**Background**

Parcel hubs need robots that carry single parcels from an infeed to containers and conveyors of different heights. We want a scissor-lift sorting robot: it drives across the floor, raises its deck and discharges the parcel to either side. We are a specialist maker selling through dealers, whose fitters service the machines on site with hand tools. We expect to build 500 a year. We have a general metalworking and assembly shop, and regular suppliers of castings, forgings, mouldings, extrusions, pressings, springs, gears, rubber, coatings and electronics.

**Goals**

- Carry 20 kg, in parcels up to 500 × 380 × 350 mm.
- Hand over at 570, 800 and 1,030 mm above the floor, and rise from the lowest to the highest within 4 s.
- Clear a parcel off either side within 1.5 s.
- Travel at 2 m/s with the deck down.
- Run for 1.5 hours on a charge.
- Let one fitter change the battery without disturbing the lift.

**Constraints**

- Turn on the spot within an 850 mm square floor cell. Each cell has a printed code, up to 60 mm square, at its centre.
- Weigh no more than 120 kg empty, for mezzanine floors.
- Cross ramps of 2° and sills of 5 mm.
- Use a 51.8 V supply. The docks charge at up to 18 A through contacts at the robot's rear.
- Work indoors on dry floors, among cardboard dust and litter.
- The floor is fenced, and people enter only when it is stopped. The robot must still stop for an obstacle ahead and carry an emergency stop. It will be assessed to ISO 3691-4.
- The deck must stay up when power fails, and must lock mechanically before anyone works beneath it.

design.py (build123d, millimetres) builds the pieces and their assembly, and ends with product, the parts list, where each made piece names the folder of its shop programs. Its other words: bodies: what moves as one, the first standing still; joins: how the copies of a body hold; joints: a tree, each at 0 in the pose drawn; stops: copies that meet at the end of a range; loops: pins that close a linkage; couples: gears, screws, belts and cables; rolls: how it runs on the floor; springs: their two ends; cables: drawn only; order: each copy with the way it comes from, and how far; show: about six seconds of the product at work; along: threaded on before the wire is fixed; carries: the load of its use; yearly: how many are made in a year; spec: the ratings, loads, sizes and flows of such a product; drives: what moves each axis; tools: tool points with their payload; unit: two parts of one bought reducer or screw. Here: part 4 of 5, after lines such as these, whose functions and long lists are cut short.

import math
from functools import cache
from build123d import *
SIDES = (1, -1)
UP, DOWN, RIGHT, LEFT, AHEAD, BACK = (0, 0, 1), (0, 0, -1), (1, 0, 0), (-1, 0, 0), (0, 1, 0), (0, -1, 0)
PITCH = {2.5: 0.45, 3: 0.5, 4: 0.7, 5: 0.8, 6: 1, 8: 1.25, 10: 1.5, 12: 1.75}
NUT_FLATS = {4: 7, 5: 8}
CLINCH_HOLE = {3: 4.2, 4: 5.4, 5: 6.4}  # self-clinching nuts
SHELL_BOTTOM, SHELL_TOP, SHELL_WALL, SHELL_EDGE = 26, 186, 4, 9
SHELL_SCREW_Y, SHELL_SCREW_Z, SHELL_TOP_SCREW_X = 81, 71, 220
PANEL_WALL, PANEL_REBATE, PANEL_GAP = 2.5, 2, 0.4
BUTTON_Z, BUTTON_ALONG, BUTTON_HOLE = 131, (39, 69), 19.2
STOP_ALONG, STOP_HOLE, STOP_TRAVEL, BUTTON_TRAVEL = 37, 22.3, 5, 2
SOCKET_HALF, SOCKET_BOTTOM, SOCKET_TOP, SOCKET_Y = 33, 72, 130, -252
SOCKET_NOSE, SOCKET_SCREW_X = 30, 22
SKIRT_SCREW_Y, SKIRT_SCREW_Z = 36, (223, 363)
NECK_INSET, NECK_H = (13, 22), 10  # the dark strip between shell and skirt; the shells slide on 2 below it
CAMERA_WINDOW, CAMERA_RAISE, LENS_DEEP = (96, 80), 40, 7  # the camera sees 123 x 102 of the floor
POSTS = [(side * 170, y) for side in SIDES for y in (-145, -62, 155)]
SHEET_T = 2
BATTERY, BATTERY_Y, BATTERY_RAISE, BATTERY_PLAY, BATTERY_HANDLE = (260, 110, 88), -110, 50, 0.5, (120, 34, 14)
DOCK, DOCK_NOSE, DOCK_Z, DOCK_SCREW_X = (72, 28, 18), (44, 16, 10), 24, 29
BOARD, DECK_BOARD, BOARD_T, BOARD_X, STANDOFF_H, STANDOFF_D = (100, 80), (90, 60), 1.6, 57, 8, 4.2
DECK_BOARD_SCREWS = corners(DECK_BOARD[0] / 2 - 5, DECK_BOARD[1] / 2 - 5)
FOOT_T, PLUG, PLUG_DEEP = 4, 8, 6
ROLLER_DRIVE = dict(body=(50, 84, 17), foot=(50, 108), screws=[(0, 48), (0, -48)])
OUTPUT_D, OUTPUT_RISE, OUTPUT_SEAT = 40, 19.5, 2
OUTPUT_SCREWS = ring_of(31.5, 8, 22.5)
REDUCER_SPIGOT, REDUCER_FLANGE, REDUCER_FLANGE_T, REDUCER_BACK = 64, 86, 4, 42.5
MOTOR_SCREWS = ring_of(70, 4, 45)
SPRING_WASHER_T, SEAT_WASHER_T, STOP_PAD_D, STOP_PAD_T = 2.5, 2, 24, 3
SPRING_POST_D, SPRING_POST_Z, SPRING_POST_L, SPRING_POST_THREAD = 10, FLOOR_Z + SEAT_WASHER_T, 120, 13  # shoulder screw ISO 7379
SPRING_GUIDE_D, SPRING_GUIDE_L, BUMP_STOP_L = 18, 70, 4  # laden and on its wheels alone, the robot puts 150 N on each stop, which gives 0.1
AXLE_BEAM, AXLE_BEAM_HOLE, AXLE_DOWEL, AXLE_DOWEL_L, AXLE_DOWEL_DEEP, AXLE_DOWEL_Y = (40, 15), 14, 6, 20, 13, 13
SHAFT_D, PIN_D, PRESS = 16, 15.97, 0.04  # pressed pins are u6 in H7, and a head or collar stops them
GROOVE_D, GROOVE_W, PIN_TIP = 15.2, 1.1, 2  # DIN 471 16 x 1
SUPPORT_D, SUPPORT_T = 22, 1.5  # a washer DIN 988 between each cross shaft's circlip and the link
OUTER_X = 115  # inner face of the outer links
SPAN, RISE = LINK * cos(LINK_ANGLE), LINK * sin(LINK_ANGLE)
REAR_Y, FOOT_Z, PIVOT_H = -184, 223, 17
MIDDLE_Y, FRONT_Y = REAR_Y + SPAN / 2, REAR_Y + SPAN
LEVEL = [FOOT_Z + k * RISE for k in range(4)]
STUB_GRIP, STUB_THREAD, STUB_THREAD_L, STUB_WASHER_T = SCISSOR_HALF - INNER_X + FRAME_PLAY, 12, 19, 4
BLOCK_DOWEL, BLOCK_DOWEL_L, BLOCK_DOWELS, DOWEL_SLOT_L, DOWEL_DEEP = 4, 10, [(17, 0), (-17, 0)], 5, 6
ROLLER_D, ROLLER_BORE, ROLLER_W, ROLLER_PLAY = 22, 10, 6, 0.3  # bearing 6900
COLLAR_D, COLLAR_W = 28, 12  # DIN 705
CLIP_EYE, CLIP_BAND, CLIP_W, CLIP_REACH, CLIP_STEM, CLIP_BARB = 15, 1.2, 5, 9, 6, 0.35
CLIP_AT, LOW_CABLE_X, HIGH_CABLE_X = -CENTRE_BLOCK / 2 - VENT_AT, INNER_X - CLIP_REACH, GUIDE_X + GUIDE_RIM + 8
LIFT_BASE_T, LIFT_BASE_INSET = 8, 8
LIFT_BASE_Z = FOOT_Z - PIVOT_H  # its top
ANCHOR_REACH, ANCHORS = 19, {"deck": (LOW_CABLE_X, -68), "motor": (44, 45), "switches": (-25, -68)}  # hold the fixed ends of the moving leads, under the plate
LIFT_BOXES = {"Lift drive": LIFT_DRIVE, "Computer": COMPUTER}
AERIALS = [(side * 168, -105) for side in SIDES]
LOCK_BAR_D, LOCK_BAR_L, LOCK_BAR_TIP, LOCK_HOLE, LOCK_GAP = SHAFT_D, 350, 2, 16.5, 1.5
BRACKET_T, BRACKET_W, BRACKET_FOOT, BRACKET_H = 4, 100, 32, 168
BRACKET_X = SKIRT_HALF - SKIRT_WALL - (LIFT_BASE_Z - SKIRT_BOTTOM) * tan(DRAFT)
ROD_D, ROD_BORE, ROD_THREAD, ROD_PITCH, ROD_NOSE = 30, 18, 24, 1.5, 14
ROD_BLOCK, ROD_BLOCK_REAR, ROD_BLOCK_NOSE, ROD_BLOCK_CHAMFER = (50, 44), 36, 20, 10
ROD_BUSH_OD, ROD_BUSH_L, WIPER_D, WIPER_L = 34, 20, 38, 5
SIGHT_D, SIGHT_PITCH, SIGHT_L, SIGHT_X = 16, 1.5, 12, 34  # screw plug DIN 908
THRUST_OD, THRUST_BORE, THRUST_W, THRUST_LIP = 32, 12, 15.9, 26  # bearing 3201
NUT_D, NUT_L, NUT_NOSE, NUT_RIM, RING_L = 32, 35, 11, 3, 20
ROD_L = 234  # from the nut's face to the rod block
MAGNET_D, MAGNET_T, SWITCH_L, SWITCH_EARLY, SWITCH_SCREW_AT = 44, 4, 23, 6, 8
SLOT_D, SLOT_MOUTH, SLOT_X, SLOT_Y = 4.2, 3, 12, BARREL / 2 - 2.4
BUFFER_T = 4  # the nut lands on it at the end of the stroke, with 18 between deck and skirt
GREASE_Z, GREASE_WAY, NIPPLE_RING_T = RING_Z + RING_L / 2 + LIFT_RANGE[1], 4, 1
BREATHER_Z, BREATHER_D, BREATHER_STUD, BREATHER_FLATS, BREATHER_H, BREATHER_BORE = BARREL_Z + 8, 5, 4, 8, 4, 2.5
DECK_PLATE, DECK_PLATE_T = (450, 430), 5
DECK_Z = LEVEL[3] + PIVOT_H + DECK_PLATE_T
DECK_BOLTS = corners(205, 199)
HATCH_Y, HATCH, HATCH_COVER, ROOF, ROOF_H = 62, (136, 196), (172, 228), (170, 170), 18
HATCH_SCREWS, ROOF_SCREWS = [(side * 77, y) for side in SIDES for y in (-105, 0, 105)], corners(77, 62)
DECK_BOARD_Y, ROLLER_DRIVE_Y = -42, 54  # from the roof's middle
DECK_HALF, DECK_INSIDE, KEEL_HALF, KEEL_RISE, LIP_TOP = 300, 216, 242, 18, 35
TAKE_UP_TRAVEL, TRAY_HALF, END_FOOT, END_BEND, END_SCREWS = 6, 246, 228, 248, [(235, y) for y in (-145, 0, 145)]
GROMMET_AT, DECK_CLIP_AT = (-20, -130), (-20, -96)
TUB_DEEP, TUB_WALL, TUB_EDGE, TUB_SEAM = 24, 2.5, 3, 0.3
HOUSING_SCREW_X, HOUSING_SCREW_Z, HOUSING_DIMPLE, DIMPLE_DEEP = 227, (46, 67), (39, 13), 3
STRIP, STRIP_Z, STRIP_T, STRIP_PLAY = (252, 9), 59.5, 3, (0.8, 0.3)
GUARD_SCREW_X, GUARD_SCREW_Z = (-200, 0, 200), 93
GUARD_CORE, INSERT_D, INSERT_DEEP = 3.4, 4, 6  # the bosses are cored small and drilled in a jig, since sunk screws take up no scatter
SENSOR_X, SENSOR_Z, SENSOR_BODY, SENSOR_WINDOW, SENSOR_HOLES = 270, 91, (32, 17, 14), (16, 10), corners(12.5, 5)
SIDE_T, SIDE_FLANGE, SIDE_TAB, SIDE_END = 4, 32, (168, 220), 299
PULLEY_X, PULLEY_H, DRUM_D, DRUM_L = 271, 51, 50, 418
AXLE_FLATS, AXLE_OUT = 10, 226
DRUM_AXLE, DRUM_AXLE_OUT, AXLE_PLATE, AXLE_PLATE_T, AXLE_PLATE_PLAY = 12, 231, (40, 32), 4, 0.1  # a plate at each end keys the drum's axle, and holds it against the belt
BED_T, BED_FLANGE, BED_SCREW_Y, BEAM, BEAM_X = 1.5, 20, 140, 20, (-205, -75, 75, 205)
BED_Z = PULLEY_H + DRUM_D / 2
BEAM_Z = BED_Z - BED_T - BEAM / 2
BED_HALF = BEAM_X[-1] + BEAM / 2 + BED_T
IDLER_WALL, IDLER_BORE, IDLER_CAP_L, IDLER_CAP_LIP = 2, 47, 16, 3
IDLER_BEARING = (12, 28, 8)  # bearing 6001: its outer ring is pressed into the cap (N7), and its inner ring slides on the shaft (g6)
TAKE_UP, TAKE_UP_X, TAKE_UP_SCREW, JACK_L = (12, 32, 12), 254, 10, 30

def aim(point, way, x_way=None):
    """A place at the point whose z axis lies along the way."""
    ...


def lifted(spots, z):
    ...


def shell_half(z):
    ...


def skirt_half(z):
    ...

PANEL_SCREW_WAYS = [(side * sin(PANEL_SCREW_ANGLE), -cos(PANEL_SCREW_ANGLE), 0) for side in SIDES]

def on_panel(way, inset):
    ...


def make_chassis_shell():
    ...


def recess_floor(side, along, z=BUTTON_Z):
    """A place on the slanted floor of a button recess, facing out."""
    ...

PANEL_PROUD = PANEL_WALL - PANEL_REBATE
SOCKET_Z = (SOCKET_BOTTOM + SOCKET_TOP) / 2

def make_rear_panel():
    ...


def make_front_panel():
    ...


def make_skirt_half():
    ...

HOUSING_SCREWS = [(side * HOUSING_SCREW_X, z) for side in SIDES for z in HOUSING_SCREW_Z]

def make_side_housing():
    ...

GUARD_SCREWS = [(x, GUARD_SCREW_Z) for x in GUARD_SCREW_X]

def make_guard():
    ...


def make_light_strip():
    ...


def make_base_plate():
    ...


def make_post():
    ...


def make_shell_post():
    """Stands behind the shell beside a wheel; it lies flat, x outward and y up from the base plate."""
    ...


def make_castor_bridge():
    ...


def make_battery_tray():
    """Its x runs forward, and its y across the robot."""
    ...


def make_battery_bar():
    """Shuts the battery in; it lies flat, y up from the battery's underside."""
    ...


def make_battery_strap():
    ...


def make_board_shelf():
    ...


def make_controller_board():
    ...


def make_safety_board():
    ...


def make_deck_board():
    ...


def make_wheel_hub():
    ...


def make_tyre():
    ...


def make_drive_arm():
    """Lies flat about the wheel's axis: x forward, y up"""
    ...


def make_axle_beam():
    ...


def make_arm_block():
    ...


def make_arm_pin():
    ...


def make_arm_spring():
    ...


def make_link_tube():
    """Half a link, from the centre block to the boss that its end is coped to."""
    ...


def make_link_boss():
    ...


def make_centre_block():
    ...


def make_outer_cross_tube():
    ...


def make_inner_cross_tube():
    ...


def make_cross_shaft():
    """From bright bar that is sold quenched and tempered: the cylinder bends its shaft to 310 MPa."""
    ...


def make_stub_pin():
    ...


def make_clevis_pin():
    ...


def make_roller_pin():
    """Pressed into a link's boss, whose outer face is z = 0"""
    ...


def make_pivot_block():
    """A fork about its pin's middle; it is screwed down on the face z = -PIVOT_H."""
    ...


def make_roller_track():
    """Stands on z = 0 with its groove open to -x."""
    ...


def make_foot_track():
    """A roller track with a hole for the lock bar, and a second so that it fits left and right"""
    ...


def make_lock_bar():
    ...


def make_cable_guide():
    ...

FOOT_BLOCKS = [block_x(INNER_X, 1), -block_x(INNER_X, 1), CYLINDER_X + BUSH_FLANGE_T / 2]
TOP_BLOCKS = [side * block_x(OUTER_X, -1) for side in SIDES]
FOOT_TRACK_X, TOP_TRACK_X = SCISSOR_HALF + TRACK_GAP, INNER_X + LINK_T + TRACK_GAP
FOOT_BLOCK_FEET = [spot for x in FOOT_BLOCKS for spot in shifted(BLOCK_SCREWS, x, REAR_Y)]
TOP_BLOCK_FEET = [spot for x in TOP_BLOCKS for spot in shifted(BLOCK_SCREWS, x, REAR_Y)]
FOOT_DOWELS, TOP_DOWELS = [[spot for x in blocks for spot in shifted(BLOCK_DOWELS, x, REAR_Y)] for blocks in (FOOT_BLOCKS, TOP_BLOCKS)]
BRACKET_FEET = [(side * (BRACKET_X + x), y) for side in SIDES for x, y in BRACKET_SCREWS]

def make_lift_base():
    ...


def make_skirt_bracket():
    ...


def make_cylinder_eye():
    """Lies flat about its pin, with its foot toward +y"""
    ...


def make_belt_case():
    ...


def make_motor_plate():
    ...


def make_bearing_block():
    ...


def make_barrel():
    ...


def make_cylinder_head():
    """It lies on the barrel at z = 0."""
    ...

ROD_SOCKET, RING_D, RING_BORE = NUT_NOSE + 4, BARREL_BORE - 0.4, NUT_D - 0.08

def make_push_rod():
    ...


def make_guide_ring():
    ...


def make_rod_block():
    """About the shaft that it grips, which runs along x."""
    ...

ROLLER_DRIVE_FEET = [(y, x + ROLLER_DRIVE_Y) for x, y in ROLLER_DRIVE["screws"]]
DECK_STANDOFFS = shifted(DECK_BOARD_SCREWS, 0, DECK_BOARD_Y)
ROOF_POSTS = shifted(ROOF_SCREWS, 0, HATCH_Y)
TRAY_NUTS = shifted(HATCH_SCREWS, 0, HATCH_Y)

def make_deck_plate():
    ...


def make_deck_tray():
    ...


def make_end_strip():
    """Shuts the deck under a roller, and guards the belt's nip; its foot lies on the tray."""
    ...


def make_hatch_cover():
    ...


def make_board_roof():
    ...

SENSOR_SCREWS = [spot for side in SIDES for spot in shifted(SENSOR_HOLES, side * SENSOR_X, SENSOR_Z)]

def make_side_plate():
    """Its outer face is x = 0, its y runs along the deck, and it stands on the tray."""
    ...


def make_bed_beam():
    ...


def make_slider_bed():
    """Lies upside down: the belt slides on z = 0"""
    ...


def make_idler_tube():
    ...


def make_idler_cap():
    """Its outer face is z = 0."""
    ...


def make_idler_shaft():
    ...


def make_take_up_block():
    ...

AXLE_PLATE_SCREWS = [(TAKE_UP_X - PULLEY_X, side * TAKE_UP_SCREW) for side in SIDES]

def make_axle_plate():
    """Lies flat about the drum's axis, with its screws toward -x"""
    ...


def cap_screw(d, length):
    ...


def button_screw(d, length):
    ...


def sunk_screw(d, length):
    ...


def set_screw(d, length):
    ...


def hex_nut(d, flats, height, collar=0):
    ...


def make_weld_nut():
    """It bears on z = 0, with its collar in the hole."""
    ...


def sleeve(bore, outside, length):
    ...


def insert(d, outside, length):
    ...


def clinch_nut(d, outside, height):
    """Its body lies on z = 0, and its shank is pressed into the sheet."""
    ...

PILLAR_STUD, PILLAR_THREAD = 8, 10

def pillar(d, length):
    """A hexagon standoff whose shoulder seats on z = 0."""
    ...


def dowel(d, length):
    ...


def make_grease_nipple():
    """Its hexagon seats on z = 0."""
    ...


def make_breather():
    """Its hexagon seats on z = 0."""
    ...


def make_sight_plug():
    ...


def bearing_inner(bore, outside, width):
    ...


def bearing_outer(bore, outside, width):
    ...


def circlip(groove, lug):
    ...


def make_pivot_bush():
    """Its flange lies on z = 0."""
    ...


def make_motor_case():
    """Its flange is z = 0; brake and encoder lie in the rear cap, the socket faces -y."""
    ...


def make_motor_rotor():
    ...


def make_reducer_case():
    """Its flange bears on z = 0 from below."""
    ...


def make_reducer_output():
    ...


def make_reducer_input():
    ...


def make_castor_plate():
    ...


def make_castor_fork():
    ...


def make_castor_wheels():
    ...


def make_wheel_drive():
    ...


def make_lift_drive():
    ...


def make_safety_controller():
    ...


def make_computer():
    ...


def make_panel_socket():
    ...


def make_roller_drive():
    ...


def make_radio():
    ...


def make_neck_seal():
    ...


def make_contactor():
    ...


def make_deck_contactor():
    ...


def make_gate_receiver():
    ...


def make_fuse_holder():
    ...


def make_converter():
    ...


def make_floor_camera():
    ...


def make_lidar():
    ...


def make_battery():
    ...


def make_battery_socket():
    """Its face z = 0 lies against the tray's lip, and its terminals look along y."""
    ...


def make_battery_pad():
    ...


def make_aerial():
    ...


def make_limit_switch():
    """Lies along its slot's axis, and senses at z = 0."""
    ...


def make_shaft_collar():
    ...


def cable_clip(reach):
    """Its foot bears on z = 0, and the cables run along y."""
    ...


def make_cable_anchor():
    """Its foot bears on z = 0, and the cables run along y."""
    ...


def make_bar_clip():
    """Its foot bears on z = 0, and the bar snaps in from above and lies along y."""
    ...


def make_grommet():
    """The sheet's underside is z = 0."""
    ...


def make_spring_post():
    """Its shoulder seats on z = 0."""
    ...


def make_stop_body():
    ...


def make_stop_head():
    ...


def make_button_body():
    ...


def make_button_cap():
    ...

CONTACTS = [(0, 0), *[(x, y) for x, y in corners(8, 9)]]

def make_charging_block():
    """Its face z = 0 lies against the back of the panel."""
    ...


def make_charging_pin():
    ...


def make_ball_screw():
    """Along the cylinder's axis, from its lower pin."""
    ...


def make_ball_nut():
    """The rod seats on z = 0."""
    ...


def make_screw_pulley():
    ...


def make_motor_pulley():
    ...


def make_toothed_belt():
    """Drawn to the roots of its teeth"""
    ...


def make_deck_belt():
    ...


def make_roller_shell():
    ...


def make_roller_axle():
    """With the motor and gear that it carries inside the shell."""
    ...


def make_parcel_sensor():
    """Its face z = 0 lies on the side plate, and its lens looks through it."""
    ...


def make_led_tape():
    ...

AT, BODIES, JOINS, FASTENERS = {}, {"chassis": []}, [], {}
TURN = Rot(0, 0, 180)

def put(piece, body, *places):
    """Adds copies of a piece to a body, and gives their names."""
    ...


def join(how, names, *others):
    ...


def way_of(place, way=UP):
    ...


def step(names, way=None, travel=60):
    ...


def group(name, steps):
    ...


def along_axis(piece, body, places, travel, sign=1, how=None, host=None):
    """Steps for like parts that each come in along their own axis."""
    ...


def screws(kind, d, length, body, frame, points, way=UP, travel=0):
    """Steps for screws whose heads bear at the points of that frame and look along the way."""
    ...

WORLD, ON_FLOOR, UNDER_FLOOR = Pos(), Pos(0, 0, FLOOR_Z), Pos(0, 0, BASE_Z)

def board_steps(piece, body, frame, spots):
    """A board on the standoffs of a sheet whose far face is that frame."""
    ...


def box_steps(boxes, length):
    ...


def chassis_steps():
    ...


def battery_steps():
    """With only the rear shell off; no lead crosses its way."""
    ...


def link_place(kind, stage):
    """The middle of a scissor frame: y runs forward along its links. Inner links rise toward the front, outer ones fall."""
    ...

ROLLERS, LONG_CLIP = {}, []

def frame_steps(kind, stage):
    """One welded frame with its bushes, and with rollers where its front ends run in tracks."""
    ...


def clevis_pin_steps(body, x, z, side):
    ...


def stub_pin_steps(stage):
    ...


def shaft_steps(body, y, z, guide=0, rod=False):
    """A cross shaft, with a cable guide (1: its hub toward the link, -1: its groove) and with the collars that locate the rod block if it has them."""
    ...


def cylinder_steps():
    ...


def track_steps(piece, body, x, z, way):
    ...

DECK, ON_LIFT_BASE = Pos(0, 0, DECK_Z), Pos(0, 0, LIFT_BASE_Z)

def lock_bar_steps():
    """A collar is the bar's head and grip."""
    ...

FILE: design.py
def lift_steps():
    base = put("Lift base", "chassis", Pos(0, 0, LIFT_BASE_Z - LIFT_BASE_T))
    steps = step(base) + step(join("glue", put("Neck seal", "chassis", Pos(0, 0, LIFT_BASE_Z - LIFT_BASE_T - NECK_H)), *base), DOWN, 20)
    steps += along_axis("Cable anchor", "chassis", [aim((x, y, LIFT_BASE_Z - LIFT_BASE_T), DOWN) for x, y in ANCHORS.values()], 10) + box_steps(LIFT_BOXES, 12)
    steps += along_axis("Dowel 4", "chassis", [Pos(x, y, LIFT_BASE_Z) for x, y in FOOT_DOWELS], BLOCK_DOWEL_L, 1, "press", *base)
    steps += step(put("Pivot block", "chassis", *[Pos(x, REAR_Y, FOOT_Z) for x in FOOT_BLOCKS]), UP)
    steps += screws("Cap screw", 6, 20, "chassis", ON_LIFT_BASE, lifted(FOOT_BLOCK_FEET, -LIFT_BASE_T), DOWN)
    for stage in (1, 2, 3):
        steps += frame_steps("inner", stage) + frame_steps("outer", stage)
    steps += step(["@inner 1"], UP) + clevis_pin_steps("chassis", FOOT_BLOCKS[0], FOOT_Z, 1) + clevis_pin_steps("chassis", FOOT_BLOCKS[1], FOOT_Z, -1)
    steps += step(["@outer 1"], AHEAD, 400) + stub_pin_steps(1) + LONG_CLIP + track_steps("Foot track", "chassis", FOOT_TRACK_X, LIFT_BASE_Z, UP)
    steps += cylinder_steps() + step(["@cylinder"], UP, 300) + clevis_pin_steps("chassis", FOOT_BLOCKS[2], FOOT_Z, 1)
    steps += step(["@inner 2"], BACK, 400) + shaft_steps("outer 1", REAR_Y, LEVEL[1], -1)
    steps += step(["@outer 2"], way_of(link_place("outer", 2), BACK), 400) + stub_pin_steps(2) + shaft_steps("outer 2", FRONT_Y, LEVEL[1])
    top = step(["@inner 3"]) + step(["@outer 3"], way_of(link_place("inner", 3), BACK), 400) + shaft_steps("outer 3", MIDDLE_Y, LEVEL[3] - RISE / 2, 1)
    steps += group("top stage", top) + step(["@top stage"], UP, 100) + shaft_steps("outer 2", REAR_Y, LEVEL[2]) + shaft_steps("outer 3", FRONT_Y, LEVEL[2], 1, True)
    sheet = put("Deck plate", "deck", DECK * Pos(0, 0, -DECK_PLATE_T))
    plate = (step(sheet) + along_axis("Dowel 4", "deck", [DECK * Pos(x, y, -DECK_PLATE_T) for x, y in TOP_DOWELS], BLOCK_DOWEL_L, -1, "press", *sheet)
             + step(put("Pivot block", "deck", *[Pos(x, REAR_Y, LEVEL[3]) * Rot(0, 180, 0) for x in TOP_BLOCKS]), DOWN) + screws("Cap screw", 6, 16, "deck", DECK, lifted(TOP_BLOCK_FEET, 0)))
    steps += group("deck plate", plate + track_steps("Roller track", "deck", TOP_TRACK_X, DECK_Z - DECK_PLATE_T, DOWN)) + [{"put": ["@deck plate"], "path": [[0, -62, 0], [0, 0, 80]]}]
    steps += clevis_pin_steps("deck", TOP_BLOCKS[0], LEVEL[3], -1) + clevis_pin_steps("deck", TOP_BLOCKS[1], LEVEL[3], 1)
    steps = group("lift", steps) + step(["@lift"], UP) + screws("Cap screw", 8, 20, "chassis", ON_LIFT_BASE, lifted(POSTS, 0))
    steps += step(put("Skirt bracket", "chassis", *[turn * Pos(BRACKET_X, 0, LIFT_BASE_Z) for turn in (WORLD, TURN)]), UP, 20) + screws("Cap screw", 5, 10, "chassis", ON_LIFT_BASE, lifted(BRACKET_FEET, BRACKET_T))
    return steps + along_axis("Aerial", "chassis", [Pos(x, y, LIFT_BASE_Z) for x, y in AERIALS], 15) + lock_bar_steps()


def deck_side(side):
    """The outer face of a side plate: x along the deck, y up, z out."""
    return DECK * aim((0, side * DECK_INSIDE, 0), (0, side, 0), (-side, 0, 0))


def side_plate_steps(side):
    face = deck_side(side)
    plate = put("Side plate", "deck", DECK * aim((0, side * DECK_INSIDE, SHEET_T), UP, (0, side, 0)))
    steps = step(plate) + along_axis("Weld nut", "deck", [DECK * Pos(x, y, SHEET_T + SIDE_T) for x, y in DECK_BOLTS if y * side > 0], 20, 1, "weld", *plate)
    steps += step(put("Parcel sensor", "deck", *[face * Pos(end * SENSOR_X, SENSOR_Z) for end in SIDES]), (0, side, 0), 10)
    steps += screws("Sunk screw", 3, 10, "deck", face, lifted(SENSOR_SCREWS, -SIDE_T), DOWN)
    return group(f"side {side}", steps + step(join("glue", put("LED tape", "deck", face * Pos(0, STRIP_Z)), *plate), (0, side, 0), 10))


UNDER_ROOF = DECK * Pos(0, HATCH_Y, ROOF_H + SHEET_T) * Rot(0, 180, 0)  # on the roof's top face, looking down
DECK_BOARD_SEAT, ROLLER_DRIVE_SEAT = UNDER_ROOF * Pos(0, DECK_BOARD_Y), UNDER_ROOF * Pos(0, ROLLER_DRIVE_Y, SHEET_T) * Rot(0, 0, 90)


def tray_steps():
    tray, roof = put("Deck tray", "deck", DECK), put("Board roof", "deck", DECK * Pos(0, HATCH_Y, ROOF_H))
    steps = step(tray) + along_axis("Roof post", "deck", [DECK * Pos(x, y) for x, y in ROOF_POSTS], ROOF_H + 4, -1, "press", *tray)
    steps += along_axis("Clinch nut M3", "deck", [DECK * Pos(x, y, SHEET_T) for x, y in TRAY_NUTS], 10, 1, "press", *tray)
    steps += step(put("Grommet", "deck", DECK * Pos(*GROMMET_AT)), UP, 10) + along_axis("Cable clip", "deck", [DECK * Pos(*DECK_CLIP_AT, SHEET_T)], 8, 1, "snap", *tray)
    for name, place in (("drum strip", DECK), ("idler strip", DECK * TURN)):
        strip = put("End strip", "deck", place)
        steps += group(name, step(strip) + along_axis("Clinch nut M3", "deck", [place * Pos(x, y, 2 * SHEET_T) for x, y in END_SCREWS], 10, 1, "press", *strip))
        steps += step(["@" + name], UP, 30) + screws("Button screw", 3, 6, "deck", place, lifted(END_SCREWS, 0), DOWN)
    built = step(roof) + along_axis("Standoff", "deck", [UNDER_ROOF * Pos(x, y) for x, y in DECK_STANDOFFS], 12, -1, "press", *roof)
    built += along_axis("Clinch nut M4", "deck", [DECK * Pos(x, y + HATCH_Y, ROOF_H + SHEET_T) for x, y in ROLLER_DRIVE_FEET], 10, 1, "press", *roof)
    built += board_steps("Deck board", "deck", DECK_BOARD_SEAT, DECK_BOARD_SCREWS) + step(put("Roller drive", "deck", ROLLER_DRIVE_SEAT), DOWN, 30)
    built += screws("Button screw", 4, 8, "deck", ROLLER_DRIVE_SEAT, lifted(ROLLER_DRIVE["screws"], FOOT_T))
    steps += group("roof", built) + step(["@roof"], UP, 30) + screws("Button screw", 3, 6, "deck", DECK, lifted(ROOF_POSTS, ROOF_H + SHEET_T))
    return group("tray", steps) + step(["@tray"], UP)


def deck_steps():
    steps = tray_steps()
    drum, idler = [DECK * aim((end * PULLEY_X, 0, PULLEY_H), AHEAD) for end in SIDES]
    tube = put("Idler tube", "idler", idler)
    roller = step(put("Idler shaft", "deck", idler)) + step(tube, AHEAD, 450)
    for side in SIDES:  # each bearing is pressed into its cap first, by its outer ring
        face = idler * aim((0, 0, side * DRUM_L / 2), (0, 0, -side))
        cap, seat = join("press", put("Idler cap", "idler", face), *tube), face * Pos(0, 0, IDLER_CAP_LIP)
        bearing = put("Idler bearing inner", "deck", seat) + join("press", put("Idler bearing outer", "idler", seat), *cap)
        roller += group(f"idler cap {side}", step(cap) + step(bearing, way_of(face), 20)) + step([f"@idler cap {side}"], way_of(face, DOWN), 35)
    beam_screws = lambda side: screws("Cap screw", 6, 16, "deck", deck_side(side), [(x, BEAM_Z, 0) for x in BEAM_X])
    belt = side_plate_steps(-1) + side_plate_steps(1) + step(["@side -1"]) + step(put("Bed beam", "deck", *[DECK * Pos(x, 0, BEAM_Z) for x in BEAM_X]), AHEAD) + beam_screws(-1)
    belt += step(put("Slider bed", "deck", DECK * Pos(0, 0, BED_Z) * Rot(180, 0, 0)), UP)
    for end in SIDES:
        belt += screws("Button screw", 4, 12, "deck", DECK, [(end * BED_HALF, side * BED_SCREW_Y, BEAM_Z) for side in SIDES], (end, 0, 0))
    belt += group("idler", roller) + step(["@idler"], AHEAD, 30) + step(put("Roller axle", "deck", drum) + put("Roller shell", "drum", drum), AHEAD, 30)
    belt += step(put("Deck belt", "deck", DECK * Pos(0, 0, PULLEY_H)), AHEAD, 450) + step(["@side 1"], AHEAD, 30) + beam_screws(1)
    for side in SIDES:
        face, out = deck_side(side), (0, side, 0)
        take_up = face * Pos(side * TAKE_UP_X, PULLEY_H)
        keeper = DECK * aim((PULLEY_X, side * DECK_INSIDE, PULLEY_H), out)
        belt += step(put("Axle plate", "deck", keeper), out, 20) + screws("Cap screw", 4, 8, "deck", keeper, lifted(AXLE_PLATE_SCREWS, AXLE_PLATE_T))
        belt += along_axis("Axle nut", "deck", [keeper * Pos(0, 0, AXLE_PLATE_T)], 15)
        belt += step(put("Take-up block", "deck", take_up), out, 20) + screws("Cap screw", 4, 16, "deck", take_up, [(0, way * TAKE_UP_SCREW, TAKE_UP[2]) for way in SIDES])
        jack = DECK * Pos(0, side * (DECK_INSIDE + TAKE_UP[2] / 2), PULLEY_H)
        belt += along_axis("Jam nut", "deck", [jack * aim((TAKE_UP[0] / 2 - TAKE_UP_X, 0, 0), RIGHT)], 10)
        belt += screws("Set screw", 5, JACK_L, "deck", jack, [(AXLE_FLATS / 2 - PULLEY_X + JACK_L, 0, 0)], RIGHT)
    steps += group("conveyor", belt) + step(["@conveyor"], UP) + screws("Cap screw", 10, 20, "deck", DECK, lifted(DECK_BOLTS, -DECK_PLATE_T), DOWN)
    # The conveyor's leads are plugged in from below, through the hatch, with the lift raised and the lock bar set
    cover = DECK * Pos(0, HATCH_Y, -SHEET_T)
    hatch = step(put("Hatch cover", "deck", cover)) + screws("Button screw", 3, 6, "deck", cover, lifted(HATCH_SCREWS, 0), DOWN)
    steps += [{"put": one["put"], "path": [[0, 0, -2 * DECK_PLATE_T], [0, DECK_HALF, 0]]} for one in hatch]
    for side in SIDES:
        face, out = deck_side(side), (0, side, 0)
        guard = put("Guard", "deck", face)
        built = step(guard) + along_axis("Insert", "deck", [face * aim((x, GUARD_SCREW_Z, 0), DOWN) for x in GUARD_SCREW_X], 8, 1, "press", *guard)
        built += step(join("glue", put("Light strip", "deck", face * Pos(0, STRIP_Z, TUB_DEEP - TUB_WALL)), *guard), out, 10)
        steps += group(f"guard {side}", built) + step([f"@guard {side}"], out, 30) + screws("Sunk screw", 3, 8, "deck", face, lifted(GUARD_SCREWS, -SIDE_T), DOWN)
        steps += step(put("Side housing", "deck", face), out, 30) + screws("Button screw", 4, 25, "deck", face, lifted(HOUSING_SCREWS, TUB_DEEP - DIMPLE_DEEP))
    return steps


CHARGER = aim((0, SOCKET_Y + PANEL_WALL, SOCKET_Z), BACK)
STOP_BUTTON, BUTTONS = recess_floor(-1, STOP_ALONG), [recess_floor(1, along) for along in BUTTON_ALONG]


def rear_panel_steps():
    behind = Pos(0, 0, -PANEL_WALL) * Rot(180, 0, 0)
    steps = step(put("Rear panel", "chassis", WORLD))
    steps += step(put("Stop button", "chassis", STOP_BUTTON) + put("Stop button head", "stop head", STOP_BUTTON), way_of(STOP_BUTTON), 60) + along_axis("Stop button nut", "chassis", [STOP_BUTTON * behind], 45)
    for place, cap in zip(BUTTONS, ("Reset cap", "Power cap")):
        button = put(cap.replace("cap", "button"), "chassis", place)
        steps += step(button + put(cap, cap.lower(), place), way_of(place), 55) + along_axis("Button nut", "chassis", [place * behind], 35)
    block = put("Charging block", "chassis", CHARGER)
    block += join("press", put("Charging pin", "chassis", *[CHARGER * Pos(x, y, PANEL_WALL + 2) for x, y in CONTACTS]), *block)
    return group("rear panel", steps + step(block, AHEAD, 20) + screws("Button screw", 3, 10, "chassis", CHARGER, [(side * SOCKET_SCREW_X, 0, PANEL_WALL) for side in SIDES]))


def cover_steps():
    steps = []
    for name, turn, out in (("rear", WORLD, BACK), ("front", TURN, AHEAD)):
        built = step(put("Chassis shell", "chassis", turn))
        built += rear_panel_steps() + step(["@rear panel"], out, 90) if name == "rear" else step(put("Front panel", "chassis", turn), out, 90)
        for way in PANEL_SCREW_WAYS:
            built += screws("Button screw", 4, 12, "chassis", turn, [on_panel(way, -PANEL_PROUD - 0.02)], way)
            built += along_axis("Lock nut M4", "chassis", [turn * aim(on_panel(way, SHELL_WALL + 0.05), tuple(-Vector(way)))], 10)
        steps += group(f"{name} shell", built) + step([f"@{name} shell"], out, 300)
        steps += screws("Button screw", 4, 12, "chassis", turn, [(side * SHELL_TOP_SCREW_X, -SHELL_SCREW_Y, SHELL_TOP) for side in SIDES])
        for side in SIDES:
            steps += screws("Button screw", 4, 12, "chassis", turn, [(side * shell_half(SHELL_SCREW_Z - 2), -SHELL_SCREW_Y, SHELL_SCREW_Z)], (side, 0, 0))
    for turn, out in ((WORLD, BACK), (TURN, AHEAD)):
        steps += step(put("Skirt half", "chassis", turn), out, 300)
        for side in SIDES:
            steps += screws("Button screw", 4, 8, "chassis", turn, [(side * skirt_half(z - 2), -SKIRT_SCREW_Y, z) for z in SKIRT_SCREW_Z], (side, 0, 0))
    return steps


ORDER = chassis_steps() + lift_steps() + deck_steps() + battery_steps() + cover_steps()

if __name__ == "__main__":
    assembly = Compound(children=[
        *[place * make_base_plate() for place in AT["Base plate"]],  # Base plate
        *[place * make_castor_plate() for place in AT["Castor plate"]],  # Castor plate
        *[place * make_castor_fork() for place in AT["Castor fork"]],  # Castor fork
        *[place * make_castor_wheels() for place in AT["Castor wheels"]],  # Castor wheels
        *[place * make_castor_bridge() for place in AT["Castor bridge"]],  # Castor bridge
        *[place * make_axle_beam() for place in AT["Axle beam"]],  # Axle beam
        *[place * dowel(AXLE_DOWEL, AXLE_DOWEL_L) for place in AT["Dowel 6"]],  # Dowel 6
        *[place * make_drive_arm() for place in AT["Drive arm"]],  # Drive arm
        *[place * make_arm_block() for place in AT["Arm block"]],  # Arm block
        *[place * make_reducer_case() for place in AT["Reducer case"]],  # Reducer case
        *[place * make_reducer_output() for place in AT["Reducer output"]],  # Reducer output
        *[place * make_reducer_input() for place in AT["Reducer input"]],  # Reducer input
        *[place * make_wheel_hub() for place in AT["Wheel hub"]],  # Wheel hub
        *[place * make_arm_pin() for place in AT["Arm pin"]],  # Arm pin
        *[place * make_motor_case() for place in AT["Motor case"]],  # Motor case
        *[place * make_motor_rotor() for place in AT["Motor rotor"]],  # Motor rotor
        *[place * make_tyre() for place in AT["Tyre"]],  # Tyre
        *[place * make_pivot_bush() for place in AT["Pivot bush"]],  # Pivot bush
        *[place * circlip(GROOVE_D, 3.7) for place in AT["Circlip 16"]],  # Circlip 16
        *[place * make_spring_post() for place in AT["Spring post"]],  # Spring post
        *[place * sleeve(8.4, STOP_PAD_D, SEAT_WASHER_T) for place in AT["Seat washer"]],  # Seat washer
        *[place * sleeve(SPRING_POST_D - 0.3, STOP_PAD_D, STOP_PAD_T) for place in AT["Stop pad"]],  # Stop pad
        *[place * sleeve(10.5, 30, SPRING_WASHER_T) for place in AT["Spring washer"]],  # Spring washer
        *[place * sleeve(SPRING_POST_D + 0.2, SPRING_GUIDE_D, SPRING_GUIDE_L) for place in AT["Spring guide"]],  # Spring guide
        *[place * make_arm_spring() for place in AT["Arm spring"]],  # Arm spring
        *[place * sleeve(SPRING_POST_D - 0.3, SPRING_GUIDE_D, BUMP_STOP_L) for place in AT["Bump stop"]],  # Bump stop
        *[place * make_wheel_drive() for place in AT["Wheel drive"]],  # Wheel drive
        *[place * make_lift_drive() for place in AT["Lift drive"]],  # Lift drive
        *[place * make_safety_controller() for place in AT["Safety controller"]],  # Safety controller
        *[place * make_computer() for place in AT["Computer"]],  # Computer
        *[place * make_panel_socket() for place in AT["Panel socket"]],  # Panel socket
        *[place * pillar(4, CAMERA_RAISE) for place in AT["Pillar M4"]],  # Pillar M4
        *[place * make_floor_camera() for place in AT["Floor camera"]],  # Floor camera
        *[place * make_contactor() for place in AT["Contactor"]],  # Contactor
        *[place * make_deck_contactor() for place in AT["Deck contactor"]],  # Deck contactor
        *[place * make_gate_receiver() for place in AT["Gate receiver"]],  # Gate receiver
        *[place * make_fuse_holder() for place in AT["Fuse holder"]],  # Fuse holder
        *[place * make_converter() for place in AT["Converter"]],  # Converter
        *[place * make_radio() for place in AT["Radio"]],  # Radio
        *[place * make_board_shelf() for place in AT["Board shelf"]],  # Board shelf
        *[place * sleeve(3, STANDOFF_D, STANDOFF_H) for place in AT["Standoff"]],  # Standoff
        *[place * make_controller_board() for place in AT["Controller board"]],  # Controller board
        *[place * make_safety_board() for place in AT["Safety board"]],  # Safety board
        *[place * pillar(5, BATTERY_RAISE) for place in AT["Pillar M5"]],  # Pillar M5
        *[place * make_battery_tray() for place in AT["Battery tray"]],  # Battery tray
        *[place * clinch_nut(5, 8.7, 2) for place in AT["Clinch nut M5"]],  # Clinch nut M5
        *[place * make_battery_socket() for place in AT["Battery socket"]],  # Battery socket
        *[place * make_lidar() for place in AT["LiDAR"]],  # LiDAR
        *[place * make_post() for place in AT["Post"]],  # Post
        *[place * make_shell_post() for place in AT["Shell post"]],  # Shell post
        *[place * make_lift_base() for place in AT["Lift base"]],  # Lift base
        *[place * make_neck_seal() for place in AT["Neck seal"]],  # Neck seal
        *[place * make_cable_anchor() for place in AT["Cable anchor"]],  # Cable anchor
        *[place * dowel(BLOCK_DOWEL, BLOCK_DOWEL_L) for place in AT["Dowel 4"]],  # Dowel 4
        *[place * make_pivot_block() for place in AT["Pivot block"]],  # Pivot block
        *[place * make_inner_cross_tube() for place in AT["Inner cross tube"]],  # Inner cross tube
        *[place * make_centre_block() for place in AT["Centre block"]],  # Centre block
        *[place * make_link_tube() for place in AT["Link tube"]],  # Link tube
        *[place * make_link_boss() for place in AT["Link boss"]],  # Link boss
        *[place * cable_clip(CLIP_REACH) for place in AT["Cable clip"]],  # Cable clip
        *[place * make_outer_cross_tube() for place in AT["Outer cross tube"]],  # Outer cross tube
        *[place * cable_clip(OUTER_X - LOW_CABLE_X) for place in AT["Long cable clip"]],  # Long cable clip
        *[place * make_roller_pin() for place in AT["Roller pin"]],  # Roller pin
        *[place * bearing_inner(ROLLER_BORE, ROLLER_D, ROLLER_W) for place in AT["Roller inner"]],  # Roller inner
        *[place * bearing_outer(ROLLER_BORE, ROLLER_D, ROLLER_W) for place in AT["Roller outer"]],  # Roller outer
        *[place * circlip(9.6, 3.3) for place in AT["Circlip 10"]],  # Circlip 10
        *[place * make_clevis_pin() for place in AT["Clevis pin"]],  # Clevis pin
        *[place * make_stub_pin() for place in AT["Stub pin"]],  # Stub pin
        *[place * sleeve(12.2, 24, STUB_WASHER_T) for place in AT["Washer M12"]],  # Washer M12
        *[place * hex_nut(12, 18, 10.8, 3.6) for place in AT["Lock nut M12"]],  # Lock nut M12
        *[place * make_foot_track() for place in AT["Foot track"]],  # Foot track
        *[place * make_roller_track() for place in AT["Roller track"]],  # Roller track
        *[place * bearing_inner(THRUST_BORE, THRUST_OD, THRUST_W) for place in AT["Thrust bearing inner"]],  # Thrust bearing inner
        *[place * bearing_outer(THRUST_BORE, THRUST_OD, THRUST_W) for place in AT["Thrust bearing outer"]],  # Thrust bearing outer
        *[place * make_bearing_block() for place in AT["Bearing block"]],  # Bearing block
        *[place * make_ball_nut() for place in AT["Ball nut"]],  # Ball nut
        *[place * make_cylinder_head() for place in AT["Cylinder head"]],  # Cylinder head
        *[place * make_guide_ring() for place in AT["Guide ring"]],  # Guide ring
        *[place * make_barrel() for place in AT["Barrel"]],  # Barrel
        *[place * make_limit_switch() for place in AT["Limit switch"]],  # Limit switch
        *[place * sleeve(THRUST_LIP, MAGNET_D, BUFFER_T) for place in AT["Buffer"]],  # Buffer
        *[place * make_ball_screw() for place in AT["Ball screw"]],  # Ball screw
        *[place * sleeve(THRUST_BORE, 17, 8) for place in AT["Screw lock nut"]],  # Screw lock nut
        *[place * sleeve(NUT_D + 0.1, MAGNET_D, MAGNET_T) for place in AT["Magnet ring"]],  # Magnet ring
        *[place * make_push_rod() for place in AT["Push rod"]],  # Push rod
        *[place * make_motor_plate() for place in AT["Motor plate"]],  # Motor plate
        *[place * sleeve(ROD_D + 0.08, ROD_BUSH_OD, ROD_BUSH_L) for place in AT["Rod bush"]],  # Rod bush
        *[place * sleeve(ROD_D, WIPER_D, WIPER_L) for place in AT["Rod wiper"]],  # Rod wiper
        *[place * sleeve(6.2, 10, NIPPLE_RING_T) for place in AT["Nipple ring"]],  # Nipple ring
        *[place * make_grease_nipple() for place in AT["Grease nipple"]],  # Grease nipple
        *[place * make_breather() for place in AT["Breather"]],  # Breather
        *[place * hex_nut(5, NUT_FLATS[5], 4.7) for place in AT["Nut M5"]],  # Nut M5
        *[place * make_screw_pulley() for place in AT["Screw pulley"]],  # Screw pulley
        *[place * make_motor_pulley() for place in AT["Motor pulley"]],  # Motor pulley
        *[place * make_toothed_belt() for place in AT["Toothed belt"]],  # Toothed belt
        *[place * make_cylinder_eye() for place in AT["Cylinder eye"]],  # Cylinder eye
        *[place * make_belt_case() for place in AT["Belt case"]],  # Belt case
        *[place * make_sight_plug() for place in AT["Sight plug"]],  # Sight plug
        *[place * make_rod_block() for place in AT["Rod block"]],  # Rod block
        *[place * make_cross_shaft() for place in AT["Cross shaft"]],  # Cross shaft
        *[place * sleeve(SHAFT_D + 0.1, SUPPORT_D, SUPPORT_T) for place in AT["Support washer"]],  # Support washer
        *[place * make_cable_guide() for place in AT["Cable guide"]],  # Cable guide
        *[place * make_shaft_collar() for place in AT["Shaft collar"]],  # Shaft collar
        *[place * set_screw(6, (COLLAR_D - SHAFT_D) / 2) for place in AT["Collar screw"]],  # Collar screw
        *[place * make_deck_plate() for place in AT["Deck plate"]],  # Deck plate
        *[place * make_skirt_bracket() for place in AT["Skirt bracket"]],  # Skirt bracket
        *[place * make_aerial() for place in AT["Aerial"]],  # Aerial
        *[place * make_bar_clip() for place in AT["Bar clip"]],  # Bar clip
        *[place * make_lock_bar() for place in AT["Lock bar"]],  # Lock bar
        *[place * make_deck_tray() for place in AT["Deck tray"]],  # Deck tray
        *[place * make_end_strip() for place in AT["End strip"]],  # End strip
        *[place * make_board_roof() for place in AT["Board roof"]],  # Board roof
        *[place * make_hatch_cover() for place in AT["Hatch cover"]],  # Hatch cover
        *[place * sleeve(3, STANDOFF_D, ROOF_H) for place in AT["Roof post"]],  # Roof post
        *[place * clinch_nut(3, 6.3, 1.5) for place in AT["Clinch nut M3"]],  # Clinch nut M3
        *[place * clinch_nut(4, 7.9, 2) for place in AT["Clinch nut M4"]],  # Clinch nut M4
        *[place * make_grommet() for place in AT["Grommet"]],  # Grommet
        *[place * make_deck_board() for place in AT["Deck board"]],  # Deck board
        *[place * make_roller_drive() for place in AT["Roller drive"]],  # Roller drive
        *[place * make_idler_tube() for place in AT["Idler tube"]],  # Idler tube
        *[place * make_idler_shaft() for place in AT["Idler shaft"]],  # Idler shaft
        *[place * bearing_inner(*IDLER_BEARING) for place in AT["Idler bearing inner"]],  # Idler bearing inner
        *[place * bearing_outer(*IDLER_BEARING) for place in AT["Idler bearing outer"]],  # Idler bearing outer
        *[place * make_idler_cap() for place in AT["Idler cap"]],  # Idler cap
        *[place * make_side_plate() for place in AT["Side plate"]],  # Side plate
        *[place * make_weld_nut() for place in AT["Weld nut"]],  # Weld nut
        *[place * make_parcel_sensor() for place in AT["Parcel sensor"]],  # Parcel sensor
        *[place * make_led_tape() for place in AT["LED tape"]],  # LED tape
        *[place * make_bed_beam() for place in AT["Bed beam"]],  # Bed beam
        *[place * make_slider_bed() for place in AT["Slider bed"]],  # Slider bed
        *[place * make_roller_axle() for place in AT["Roller axle"]],  # Roller axle
        *[place * make_roller_shell() for place in AT["Roller shell"]],  # Roller shell
        *[place * make_deck_belt() for place in AT["Deck belt"]],  # Deck belt
        *[place * make_axle_plate() for place in AT["Axle plate"]],  # Axle plate
        *[place * hex_nut(12, 18, 6) for place in AT["Axle nut"]],  # Axle nut
        *[place * make_take_up_block() for place in AT["Take-up block"]],  # Take-up block

        *[place * hex_nut(5, 8, 2.7) for place in AT["Jam nut"]],  # Jam nut
        *[place * make_guard() for place in AT["Guard"]],  # Guard
        *[place * insert(3, INSERT_D, 4) for place in AT["Insert"]],  # Insert
        *[place * make_light_strip() for place in AT["Light strip"]],  # Light strip
        *[place * make_side_housing() for place in AT["Side housing"]],  # Side housing
        *[place * make_battery() for place in AT["Battery"]],  # Battery
        *[place * make_battery_strap() for place in AT["Battery strap"]],  # Battery strap
        *[place * make_battery_bar() for place in AT["Battery bar"]],  # Battery bar
        *[place * make_battery_pad() for place in AT["Battery pad"]],  # Battery pad
        *[place * make_chassis_shell() for place in AT["Chassis shell"]],  # Chassis shell
        *[place * make_rear_panel() for place in AT["Rear panel"]],  # Rear panel
        *[place * make_stop_body() for place in AT["Stop button"]],  # Stop button
        *[place * make_stop_head() for place in AT["Stop button head"]],  # Stop button head
        *[place * hex_nut(22, 26, 2.5) for place in AT["Stop button nut"]],  # Stop button nut
        *[place * make_button_body() for place in AT["Reset button"]],  # Reset button
        *[place * make_button_cap() for place in AT["Reset cap"]],  # Reset cap
        *[place * hex_nut(19, 22, 2.5) for place in AT["Button nut"]],  # Button nut
        *[place * make_button_body() for place in AT["Power button"]],  # Power button
        *[place * make_button_cap() for place in AT["Power cap"]],  # Power cap
        *[place * make_charging_block() for place in AT["Charging block"]],  # Charging block
        *[place * make_charging_pin() for place in AT["Charging pin"]],  # Charging pin
        *[place * hex_nut(4, 7, 3.2, 1.8) for place in AT["Lock nut M4"]],  # Lock nut M4
        *[place * make_front_panel() for place in AT["Front panel"]],  # Front panel
        *[place * make_skirt_half() for place in AT["Skirt half"]],  # Skirt half
        *[place * button_screw(5, 8) for place in AT["Button screw M5x8"]],  # Button screw M5x8
        *[place * cap_screw(6, 12) for place in AT["Cap screw M6x12"]],  # Cap screw M6x12
        *[place * cap_screw(4, 16) for place in AT["Cap screw M4x16"]],  # Cap screw M4x16
        *[place * cap_screw(5, 16) for place in AT["Cap screw M5x16"]],  # Cap screw M5x16
        *[place * cap_screw(5, 25) for place in AT["Cap screw M5x25"]],  # Cap screw M5x25
        *[place * sunk_screw(6, 20) for place in AT["Sunk screw M6x20"]],  # Sunk screw M6x20
        *[place * cap_screw(4, 12) for place in AT["Cap screw M4x12"]],  # Cap screw M4x12
        *[place * button_screw(3, 6) for place in AT["Button screw M3x6"]],  # Button screw M3x6
        *[place * cap_screw(5, 10) for place in AT["Cap screw M5x10"]],  # Cap screw M5x10
        *[place * cap_screw(4, 10) for place in AT["Cap screw M4x10"]],  # Cap screw M4x10
        *[place * sunk_screw(8, 25) for place in AT["Sunk screw M8x25"]],  # Sunk screw M8x25
        *[place * sunk_screw(4, 20) for place in AT["Sunk screw M4x20"]],  # Sunk screw M4x20
        *[place * cap_screw(6, 20) for place in AT["Cap screw M6x20"]],  # Cap screw M6x20
        *[place * cap_screw(5, 45) for place in AT["Cap screw M5x45"]],  # Cap screw M5x45
        *[place * set_screw(3, 6) for place in AT["Set screw M3x6"]],  # Set screw M3x6
        *[place * set_screw(2.5, 4) for place in AT["Set screw M2.5x4"]],  # Set screw M2.5x4
        *[place * cap_screw(5, 35) for place in AT["Cap screw M5x35"]],  # Cap screw M5x35
        *[place * cap_screw(5, 18) for place in AT["Cap screw M5x18"]],  # Cap screw M5x18
        *[place * cap_screw(8, 30) for place in AT["Cap screw M8x30"]],  # Cap screw M8x30
        *[place * cap_screw(4, 8) for place in AT["Cap screw M4x8"]],  # Cap screw M4x8
        *[place * set_screw(4, 10) for place in AT["Set screw M4x10"]],  # Set screw M4x10
        *[place * set_screw(4, 4) for place in AT["Set screw M4x4"]],  # Set screw M4x4
        *[place * cap_screw(5, 12) for place in AT["Cap screw M5x12"]],  # Cap screw M5x12
        *[place * set_screw(4, 8) for place in AT["Set screw M4x8"]],  # Set screw M4x8
        *[place * set_screw(5, JACK_L) for place in AT["Set screw M5x30"]],  # Set screw M5x30
        *[place * cap_screw(6, 16) for place in AT["Cap screw M6x16"]],  # Cap screw M6x16
        *[place * cap_screw(8, 20) for place in AT["Cap screw M8x20"]],  # Cap screw M8x20
        *[place * sunk_screw(3, 8) for place in AT["Sunk screw M3x8"]],  # Sunk screw M3x8
        *[place * sunk_screw(3, 10) for place in AT["Sunk screw M3x10"]],  # Sunk screw M3x10
        *[place * cap_screw(10, 20) for place in AT["Cap screw M10x20"]],  # Cap screw M10x20
        *[place * button_screw(4, 25) for place in AT["Button screw M4x25"]],  # Button screw M4x25
        *[place * button_screw(3, 10) for place in AT["Button screw M3x10"]],  # Button screw M3x10
        *[place * button_screw(4, 12) for place in AT["Button screw M4x12"]],  # Button screw M4x12
        *[place * button_screw(4, 8) for place in AT["Button screw M4x8"]],  # Button screw M4x8
    ])


def made(piece, material, finish, planned=None):
    return {piece: {"folder": piece.lower().replace(" ", "_").replace("-", "_"), "material": material, "finish": finish, **({"threads": planned} if planned else {})}}


def bought(name, finish, grams, material="steel", **more):
    return {"bought": name, "finish": finish, "grams": grams, "material": material, **more}


def threads(d, points, depth, male=False, pitch=None, way=UP):
    return [{"male": male, "d": d, "pitch": pitch or PITCH[d], "from": list(point), "to": list(Vector(point) + Vector(way) * depth)} for point in points]


STEEL, TURNING_STEEL, ALUMINIUM, ALUMINIUM_SHEET, ACETAL = "mild steel S235", "free-cutting steel 11SMnPb30", "aluminium 6061-T6", "aluminium 5052-H32", "acetal (POM)"
BLACK, SILVER, GREY, ZINC, ANODISED = "#16181c paint", "#c9ced6 paint", "#98a1ad paint", "zinc steel", "#1c1e22 anodised"
MADE = [
    ("Chassis shell", "ABS", SILVER), ("Rear panel", "ABS", "#16181c plastic"), ("Front panel", "ABS", "#16181c plastic"), ("Skirt half", "ABS", "#16181c plastic"),
    ("Side housing", "ABS", SILVER), ("Guard", "ABS", "#101114 plastic"), ("Light strip", "acrylic", "#e4e8ff plastic"),
    ("Base plate", STEEL, BLACK), ("Post", TURNING_STEEL, ZINC), ("Shell post", ALUMINIUM, "aluminium"), ("Castor bridge", STEEL, ZINC),
    ("Battery tray", STEEL, ZINC), ("Battery strap", STEEL, ZINC), ("Board shelf", ALUMINIUM_SHEET, "aluminium"),
    ("Controller board", "FR4", "green"), ("Safety board", "FR4", "green"), ("Deck board", "FR4", "green"),
    ("Wheel hub", ALUMINIUM, "aluminium"), ("Tyre", "rubber", "#232c38 rubber"), ("Drive arm", STEEL, ZINC), ("Arm block", ALUMINIUM, "aluminium"),
    ("Arm pin", "steel C45", ZINC), ("Arm spring", "spring steel", "blackened steel"),
    ("Link tube", STEEL, GREY), ("Link boss", STEEL, GREY), ("Centre block", STEEL, GREY), ("Outer cross tube", STEEL, GREY), ("Inner cross tube", STEEL, GREY),
    ("Cross shaft", "alloy steel 42CrMo4", ZINC), ("Stub pin", "steel C45", ZINC), ("Clevis pin", "steel C45", ZINC), ("Roller pin", "steel C45", ZINC),
    ("Pivot block", ALUMINIUM, ANODISED), ("Roller track", ACETAL, "#e6e8e4 plastic"), ("Cable guide", ACETAL, "black plastic"),
    ("Lift base", STEEL, BLACK), ("Skirt bracket", STEEL, BLACK),
    ("Cylinder eye", STEEL, ZINC), ("Belt case", ALUMINIUM, ANODISED), ("Motor plate", ALUMINIUM, ANODISED),
    ("Bearing block", ALUMINIUM, ANODISED), ("Barrel", "aluminium 6063-T6", ANODISED), ("Cylinder head", ALUMINIUM, ANODISED),
    ("Push rod", "steel C45", "chrome", threads(ROD_THREAD, [(0, 0, ROD_L + 3)], ROD_NOSE - 3, True, ROD_PITCH) + threads(ROD_THREAD, [(0, 0, 0)], ROD_SOCKET, False, ROD_PITCH)),
    ("Guide ring", ACETAL, "white plastic"), ("Rod block", ALUMINIUM, "aluminium", threads(ROD_THREAD, [(0, 0, -ROD_BLOCK_REAR)], ROD_NOSE + 3, False, ROD_PITCH)),
    ("Deck plate", STEEL, BLACK), ("Deck tray", ALUMINIUM_SHEET, SILVER), ("Side plate", STEEL, BLACK), ("Bed beam", ALUMINIUM, "aluminium"),
    ("Slider bed", "stainless steel 304", "stainless steel"), ("Idler tube", STEEL, ZINC), ("Idler cap", ALUMINIUM, "aluminium"), ("Idler shaft", "steel C45", ZINC), ("Take-up block", STEEL, ZINC),
    ("Axle beam", STEEL, ZINC), ("Battery bar", STEEL, ZINC), ("Axle plate", STEEL, ZINC),
    ("End strip", ALUMINIUM_SHEET, SILVER), ("Hatch cover", ALUMINIUM_SHEET, BLACK), ("Board roof", ALUMINIUM_SHEET, "aluminium"),
    ("Foot track", ACETAL, "#e6e8e4 plastic"), ("Lock bar", "steel C45", ZINC),
]

MOTOR = "servo motor 48 V 400 W, 1.27 N m at 3000 rpm, 3600 rpm at most, 60 mm frame, with 24 V spring brake and absolute encoder"
REDUCER = "planetary reducer 10:1, size 64, flange output, 40 N m"
BALL_SCREW = "ball screw and nut 16 x 4, nose M24 x 1.5, 9.5 kN"
CASTOR = "twin-wheel swivel castor 50 mm, polyurethane, plate 60 x 60, 120 kg"
ROLLER = "drum motor 50 x 418, crowned, 48 V 100 W, 2.5 N m, 380 rpm, with planetary gear and Hall sensors"
STOP = "emergency stop button 22 mm, 34 mm head, twist release, 2 NC and 1 NO"
RESET, POWER = "panel push button 19 mm, momentary, 2 NO, 5 A", "panel push button 19 mm, latching, 5 A at 60 V DC, lit 24 V"
CHARGING = "charging contact block, 5 poles, 60 V 40 A"
THRUST = "double-row angular-contact ball bearing 3201-2RS, 12 x 32 x 15.9"
BOUGHT = {
    "Motor case": bought(MOTOR, "black paint", 1300, "aluminium"),
    "Motor rotor": bought(MOTOR, "bright steel", 450),
    "Reducer case": bought(REDUCER, "grey steel", 950, threads=threads(5, lifted(MOTOR_SCREWS, -REDUCER_BACK), 12)),
    "Reducer output": bought(REDUCER, "bright steel", 280, threads=threads(5, lifted(OUTPUT_SCREWS, OUTPUT_RISE), -9)),
    "Reducer input": bought(REDUCER, "bright steel", 110),
    "Castor plate": bought(CASTOR, ZINC, 110), "Castor fork": bought(CASTOR, ZINC, 230), "Castor wheels": bought(CASTOR, "#232c38 plastic", 150, "polyurethane"),
    "Pivot bush": bought("flanged composite bush 16 x 18 x 17, flange 24", "tin-plated steel", 8.3, "mild steel strip with sintered bronze and PTFE lining"),
    "Rod bush": bought("wrapped composite bush 30 x 34 x 20", "tin-plated steel", 30),
    "Rod wiper": bought("rod wiper 30 x 38 x 5, metal-cased, NBR", "black rubber", 5, "rubber NBR"),
    "Grease nipple": bought("straight cone-head grease nipple DIN 71412, M6", ZINC, 3, threads=threads(6, [(0, 0, 0)], -5.5, True)),
    "Breather": bought("breather M5, brass, with a sintered bronze filter", "brass", 2, "brass", threads=threads(BREATHER_D, [(0, 0, 0)], -BREATHER_STUD, True)),
    "Nipple ring": bought("sealing ring DIN 7603 A 6 x 10 x 1", "copper", 0.4, "copper"),
    "Sight plug": bought("screw plug DIN908 M16x1.5, steel, hexagon socket 8", ZINC, 22, threads=threads(SIGHT_D, [(0, 0, 0)], -SIGHT_L, True, SIGHT_PITCH)),
    "Dowel 4": bought("parallel pin ISO 8734, 4 m6 x 10, hardened", "bright steel", 1), "Dowel 6": bought("parallel pin ISO 8734, 6 m6 x 20, hardened", "bright steel", 4.4),
    "Circlip 16": bought("shaft circlip DIN 471 16 x 1", "blackened steel", 0.7, "spring steel"),
    "Support washer": bought(f"support washer DIN 988, {SHAFT_D} x {SUPPORT_D} x {SUPPORT_T}, hardened and ground", "bright steel", 2.1, "spring steel"),
    "Circlip 10": bought("shaft circlip DIN 471 10 x 1", "blackened steel", 0.4, "spring steel"),
    "Stop pad": bought("rubber washer 9.7 x 24 x 3", "black rubber", 1.4, "rubber"),
    "Bump stop": bought(f"polyurethane washer 9.7 x 18 x {BUMP_STOP_L}, 90 Shore A", "#b5452a rubber", 0.9, "TPU"),
    "Spring guide": bought(f"nylon spacer 10.2 x 18 x {SPRING_GUIDE_L}", "white plastic", 14, "PA6"),
    "Spring washer": bought("large washer ISO7093 M10, 30 x 2.5", ZINC, 12),
    "Seat washer": bought("large washer ISO7093 M8, 24 x 2", ZINC, 6),
    "Spring post": bought("shoulder screw 10 x 120, M8, ISO 7379", "blackened steel", 88, threads=threads(8, [(0, 0, 0)], -SPRING_POST_THREAD, True)),
    **{f"Pillar M{d}": bought(f"hexagon standoff M{d} x {length}, male and female, steel", ZINC, grams, threads=threads(d, [(0, 0, 0)], -PILLAR_STUD, True) + threads(d, [(0, 0, length)], -PILLAR_THREAD))
       for d, length, grams in ((4, CAMERA_RAISE, 13), (5, BATTERY_RAISE, 21))},
    "Wheel drive": bought("two-axis servo drive 24-72 V, 2 x 12 A, 35 A peak, CAN, two-channel safe torque off, two encoder outputs, separately fed brake outputs with release input", "#30343a paint", 750, "aluminium"),
    "Lift drive": bought("servo drive 24-72 V, 12 A, 35 A peak, CAN, two-channel safe torque off, separately fed brake output", "#30343a paint", 420, "aluminium"),
    "Safety controller": bought("programmable safety controller 24 V 4 W, PL e, two-channel and encoder inputs, monitored reset and feedback, undelayed outputs and delayed force-guided relay outputs", "#e0b818 plastic", 280, "PC"),
    "Computer": bought("computer 24 V 12 W, passively cooled, quad-core, 4 GB, RS-485, two Ethernet ports that feed 24 V", "#30343a paint", 300, "aluminium"),
    "Panel socket": bought("keyed and latched connector, socket with plug, 3 poles 60 V 25 A and 18 poles 5 A", "black plastic", 70, "PA6"),
    "Roller drive": bought("roller drive 36-60 V, 3 A, 8 A peak, with adjustable ramp", "#30343a paint", 130, "aluminium"),
    "Floor camera": bought("code-reading camera with ring light, 24 V 4 W, 100 frames a second", "#30343a paint", 220, "aluminium"),
    "Contactor": bought("DC contactor 80 V 100 A, coil 24 V, with mirror contact and precharge resistor", "black plastic", 260, "PA6"),
    "Deck contactor": bought("two-pole DC contactor 80 V 10 A, coil 24 V 1 W, with mirror contact and precharge resistor", "black plastic", 70, "PA6"),
    "Fuse holder": bought("fuse block 80 V with minus bar and fuses 30 A, 5 A and 5 A", "black plastic", 90, "PA6"),
    "Converter": bought("DC/DC converter 36-75 V to 24 V, 100 W", "aluminium", 190, "aluminium"),
    "Radio": bought("industrial Wi-Fi client 802.11 a/b/g/n, 24 V 2 W, Ethernet, two aerial sockets", "#30343a paint", 120, "aluminium"),
    "Gate receiver": bought("safety-rated radio stop receiver 24 V 2 W, PL d, two-channel output, built-in aerial", "black plastic", 110, "PA6"),
    # It hangs free and keeps fingers and litter out of the gap; it is no seal against water
    "Neck seal": bought(f"self-adhesive sponge rubber strip 9 x {NECK_H}", "black rubber", 25, "foam"),
    "LiDAR": bought("LiDAR scanner, 24 V 3 W, Ethernet, four switched fields, two field outputs", "black plastic", 190, "PC"),
    "Battery": bought("lithium battery pack 51.8 V 12.4 Ah with handle, protection board, thermistor and a fused, relay-switched charge port", "#2a4f9a plastic", 6000, "ABS"),
    "Battery socket": bought("blind-mate battery connector 60 V, 4 poles 50 A and 3 signal poles", "black plastic", 60, "PA6", threads=threads(3, [(side * DOCK_SCREW_X, 0, 0) for side in SIDES], -9)),
    "Battery pad": bought("self-adhesive sponge rubber strip 12 x 4", "black rubber", 2, "foam"),
    "Aerial": bought("Wi-Fi rod aerial 2.4 and 5 GHz, stud M6", "black plastic", 22, "ABS", threads=threads(6, [(0, 0, 0)], -7, True)),
    "Buffer": bought("polyurethane washer 26 x 44 x 4, 90 Shore A", "#b5452a rubber", 4.8, "polyurethane"),
    "Limit switch": bought("magnetic cylinder sensor for a 4 mm C-slot, 24 V, NC", "black plastic", 3, "PA6", threads=threads(2.5, [(0, -SLOT_D / 2, SWITCH_SCREW_AT)], SLOT_D, way=AHEAD)),
    "Magnet ring": bought("plastic-bonded ring magnet 44 x 32 x 4, magnetised along", "#4a3b34 plastic", 10, "ferrite"),
    "Shaft collar": bought("shaft collar DIN 705, 16 x 28 x 12", ZINC, 37, threads=threads(6, [(SHAFT_D / 2, 0, COLLAR_W / 2)], (COLLAR_D - SHAFT_D) / 2, way=RIGHT)),
    "Collar screw": bought("brass-tipped socket set screw M6 x 6", "blackened steel", 0.9, threads=threads(6, [(0, 0, 0)], -6, True)),
    "Cable anchor": bought("cable clamp, eye 15, on a 19 mm stand-off with an M4 stud", "black plastic", 2, "PA6", threads=threads(4, [(0, 0, 0)], -CLIP_STEM, True)),
    "Cable clip": bought("push-mount cable clip, eye 15, for a 3.5 mm hole", "black plastic", 0.6, "PA6", flexible=True),
    "Long cable clip": bought("push-mount cable clip, eye 15, on a 22 mm stand-off, for a 3.5 mm hole", "black plastic", 0.9, "PA6", flexible=True),
    "Bar clip": bought(f"spring tool clip {LOCK_BAR_D} mm, closed pattern, for an M4 screw", ZINC, 4, "spring steel", flexible=True),
    "Grommet": bought("rubber grommet for a 35 mm hole, 35 x 28, 2 mm panel", "black rubber", 5.3, "rubber", flexible=True),
    "Standoff": {"bought": "STANDOFF M3x8"}, "Insert": {"bought": "INSERT M3x4"}, "Lock nut M4": {"bought": "ISO10511 M4"}, "Jam nut": {"bought": "ISO4035 M5"}, "Axle nut": {"bought": "ISO4035 M12x1"},
    "Roof post": {"bought": f"STANDOFF M3x{ROOF_H}"}, "Nut M5": {"bought": "ISO4032 M5"}, **{f"Clinch nut M{d}": {"bought": f"CLINCH M{d}"} for d in CLINCH_HOLE},
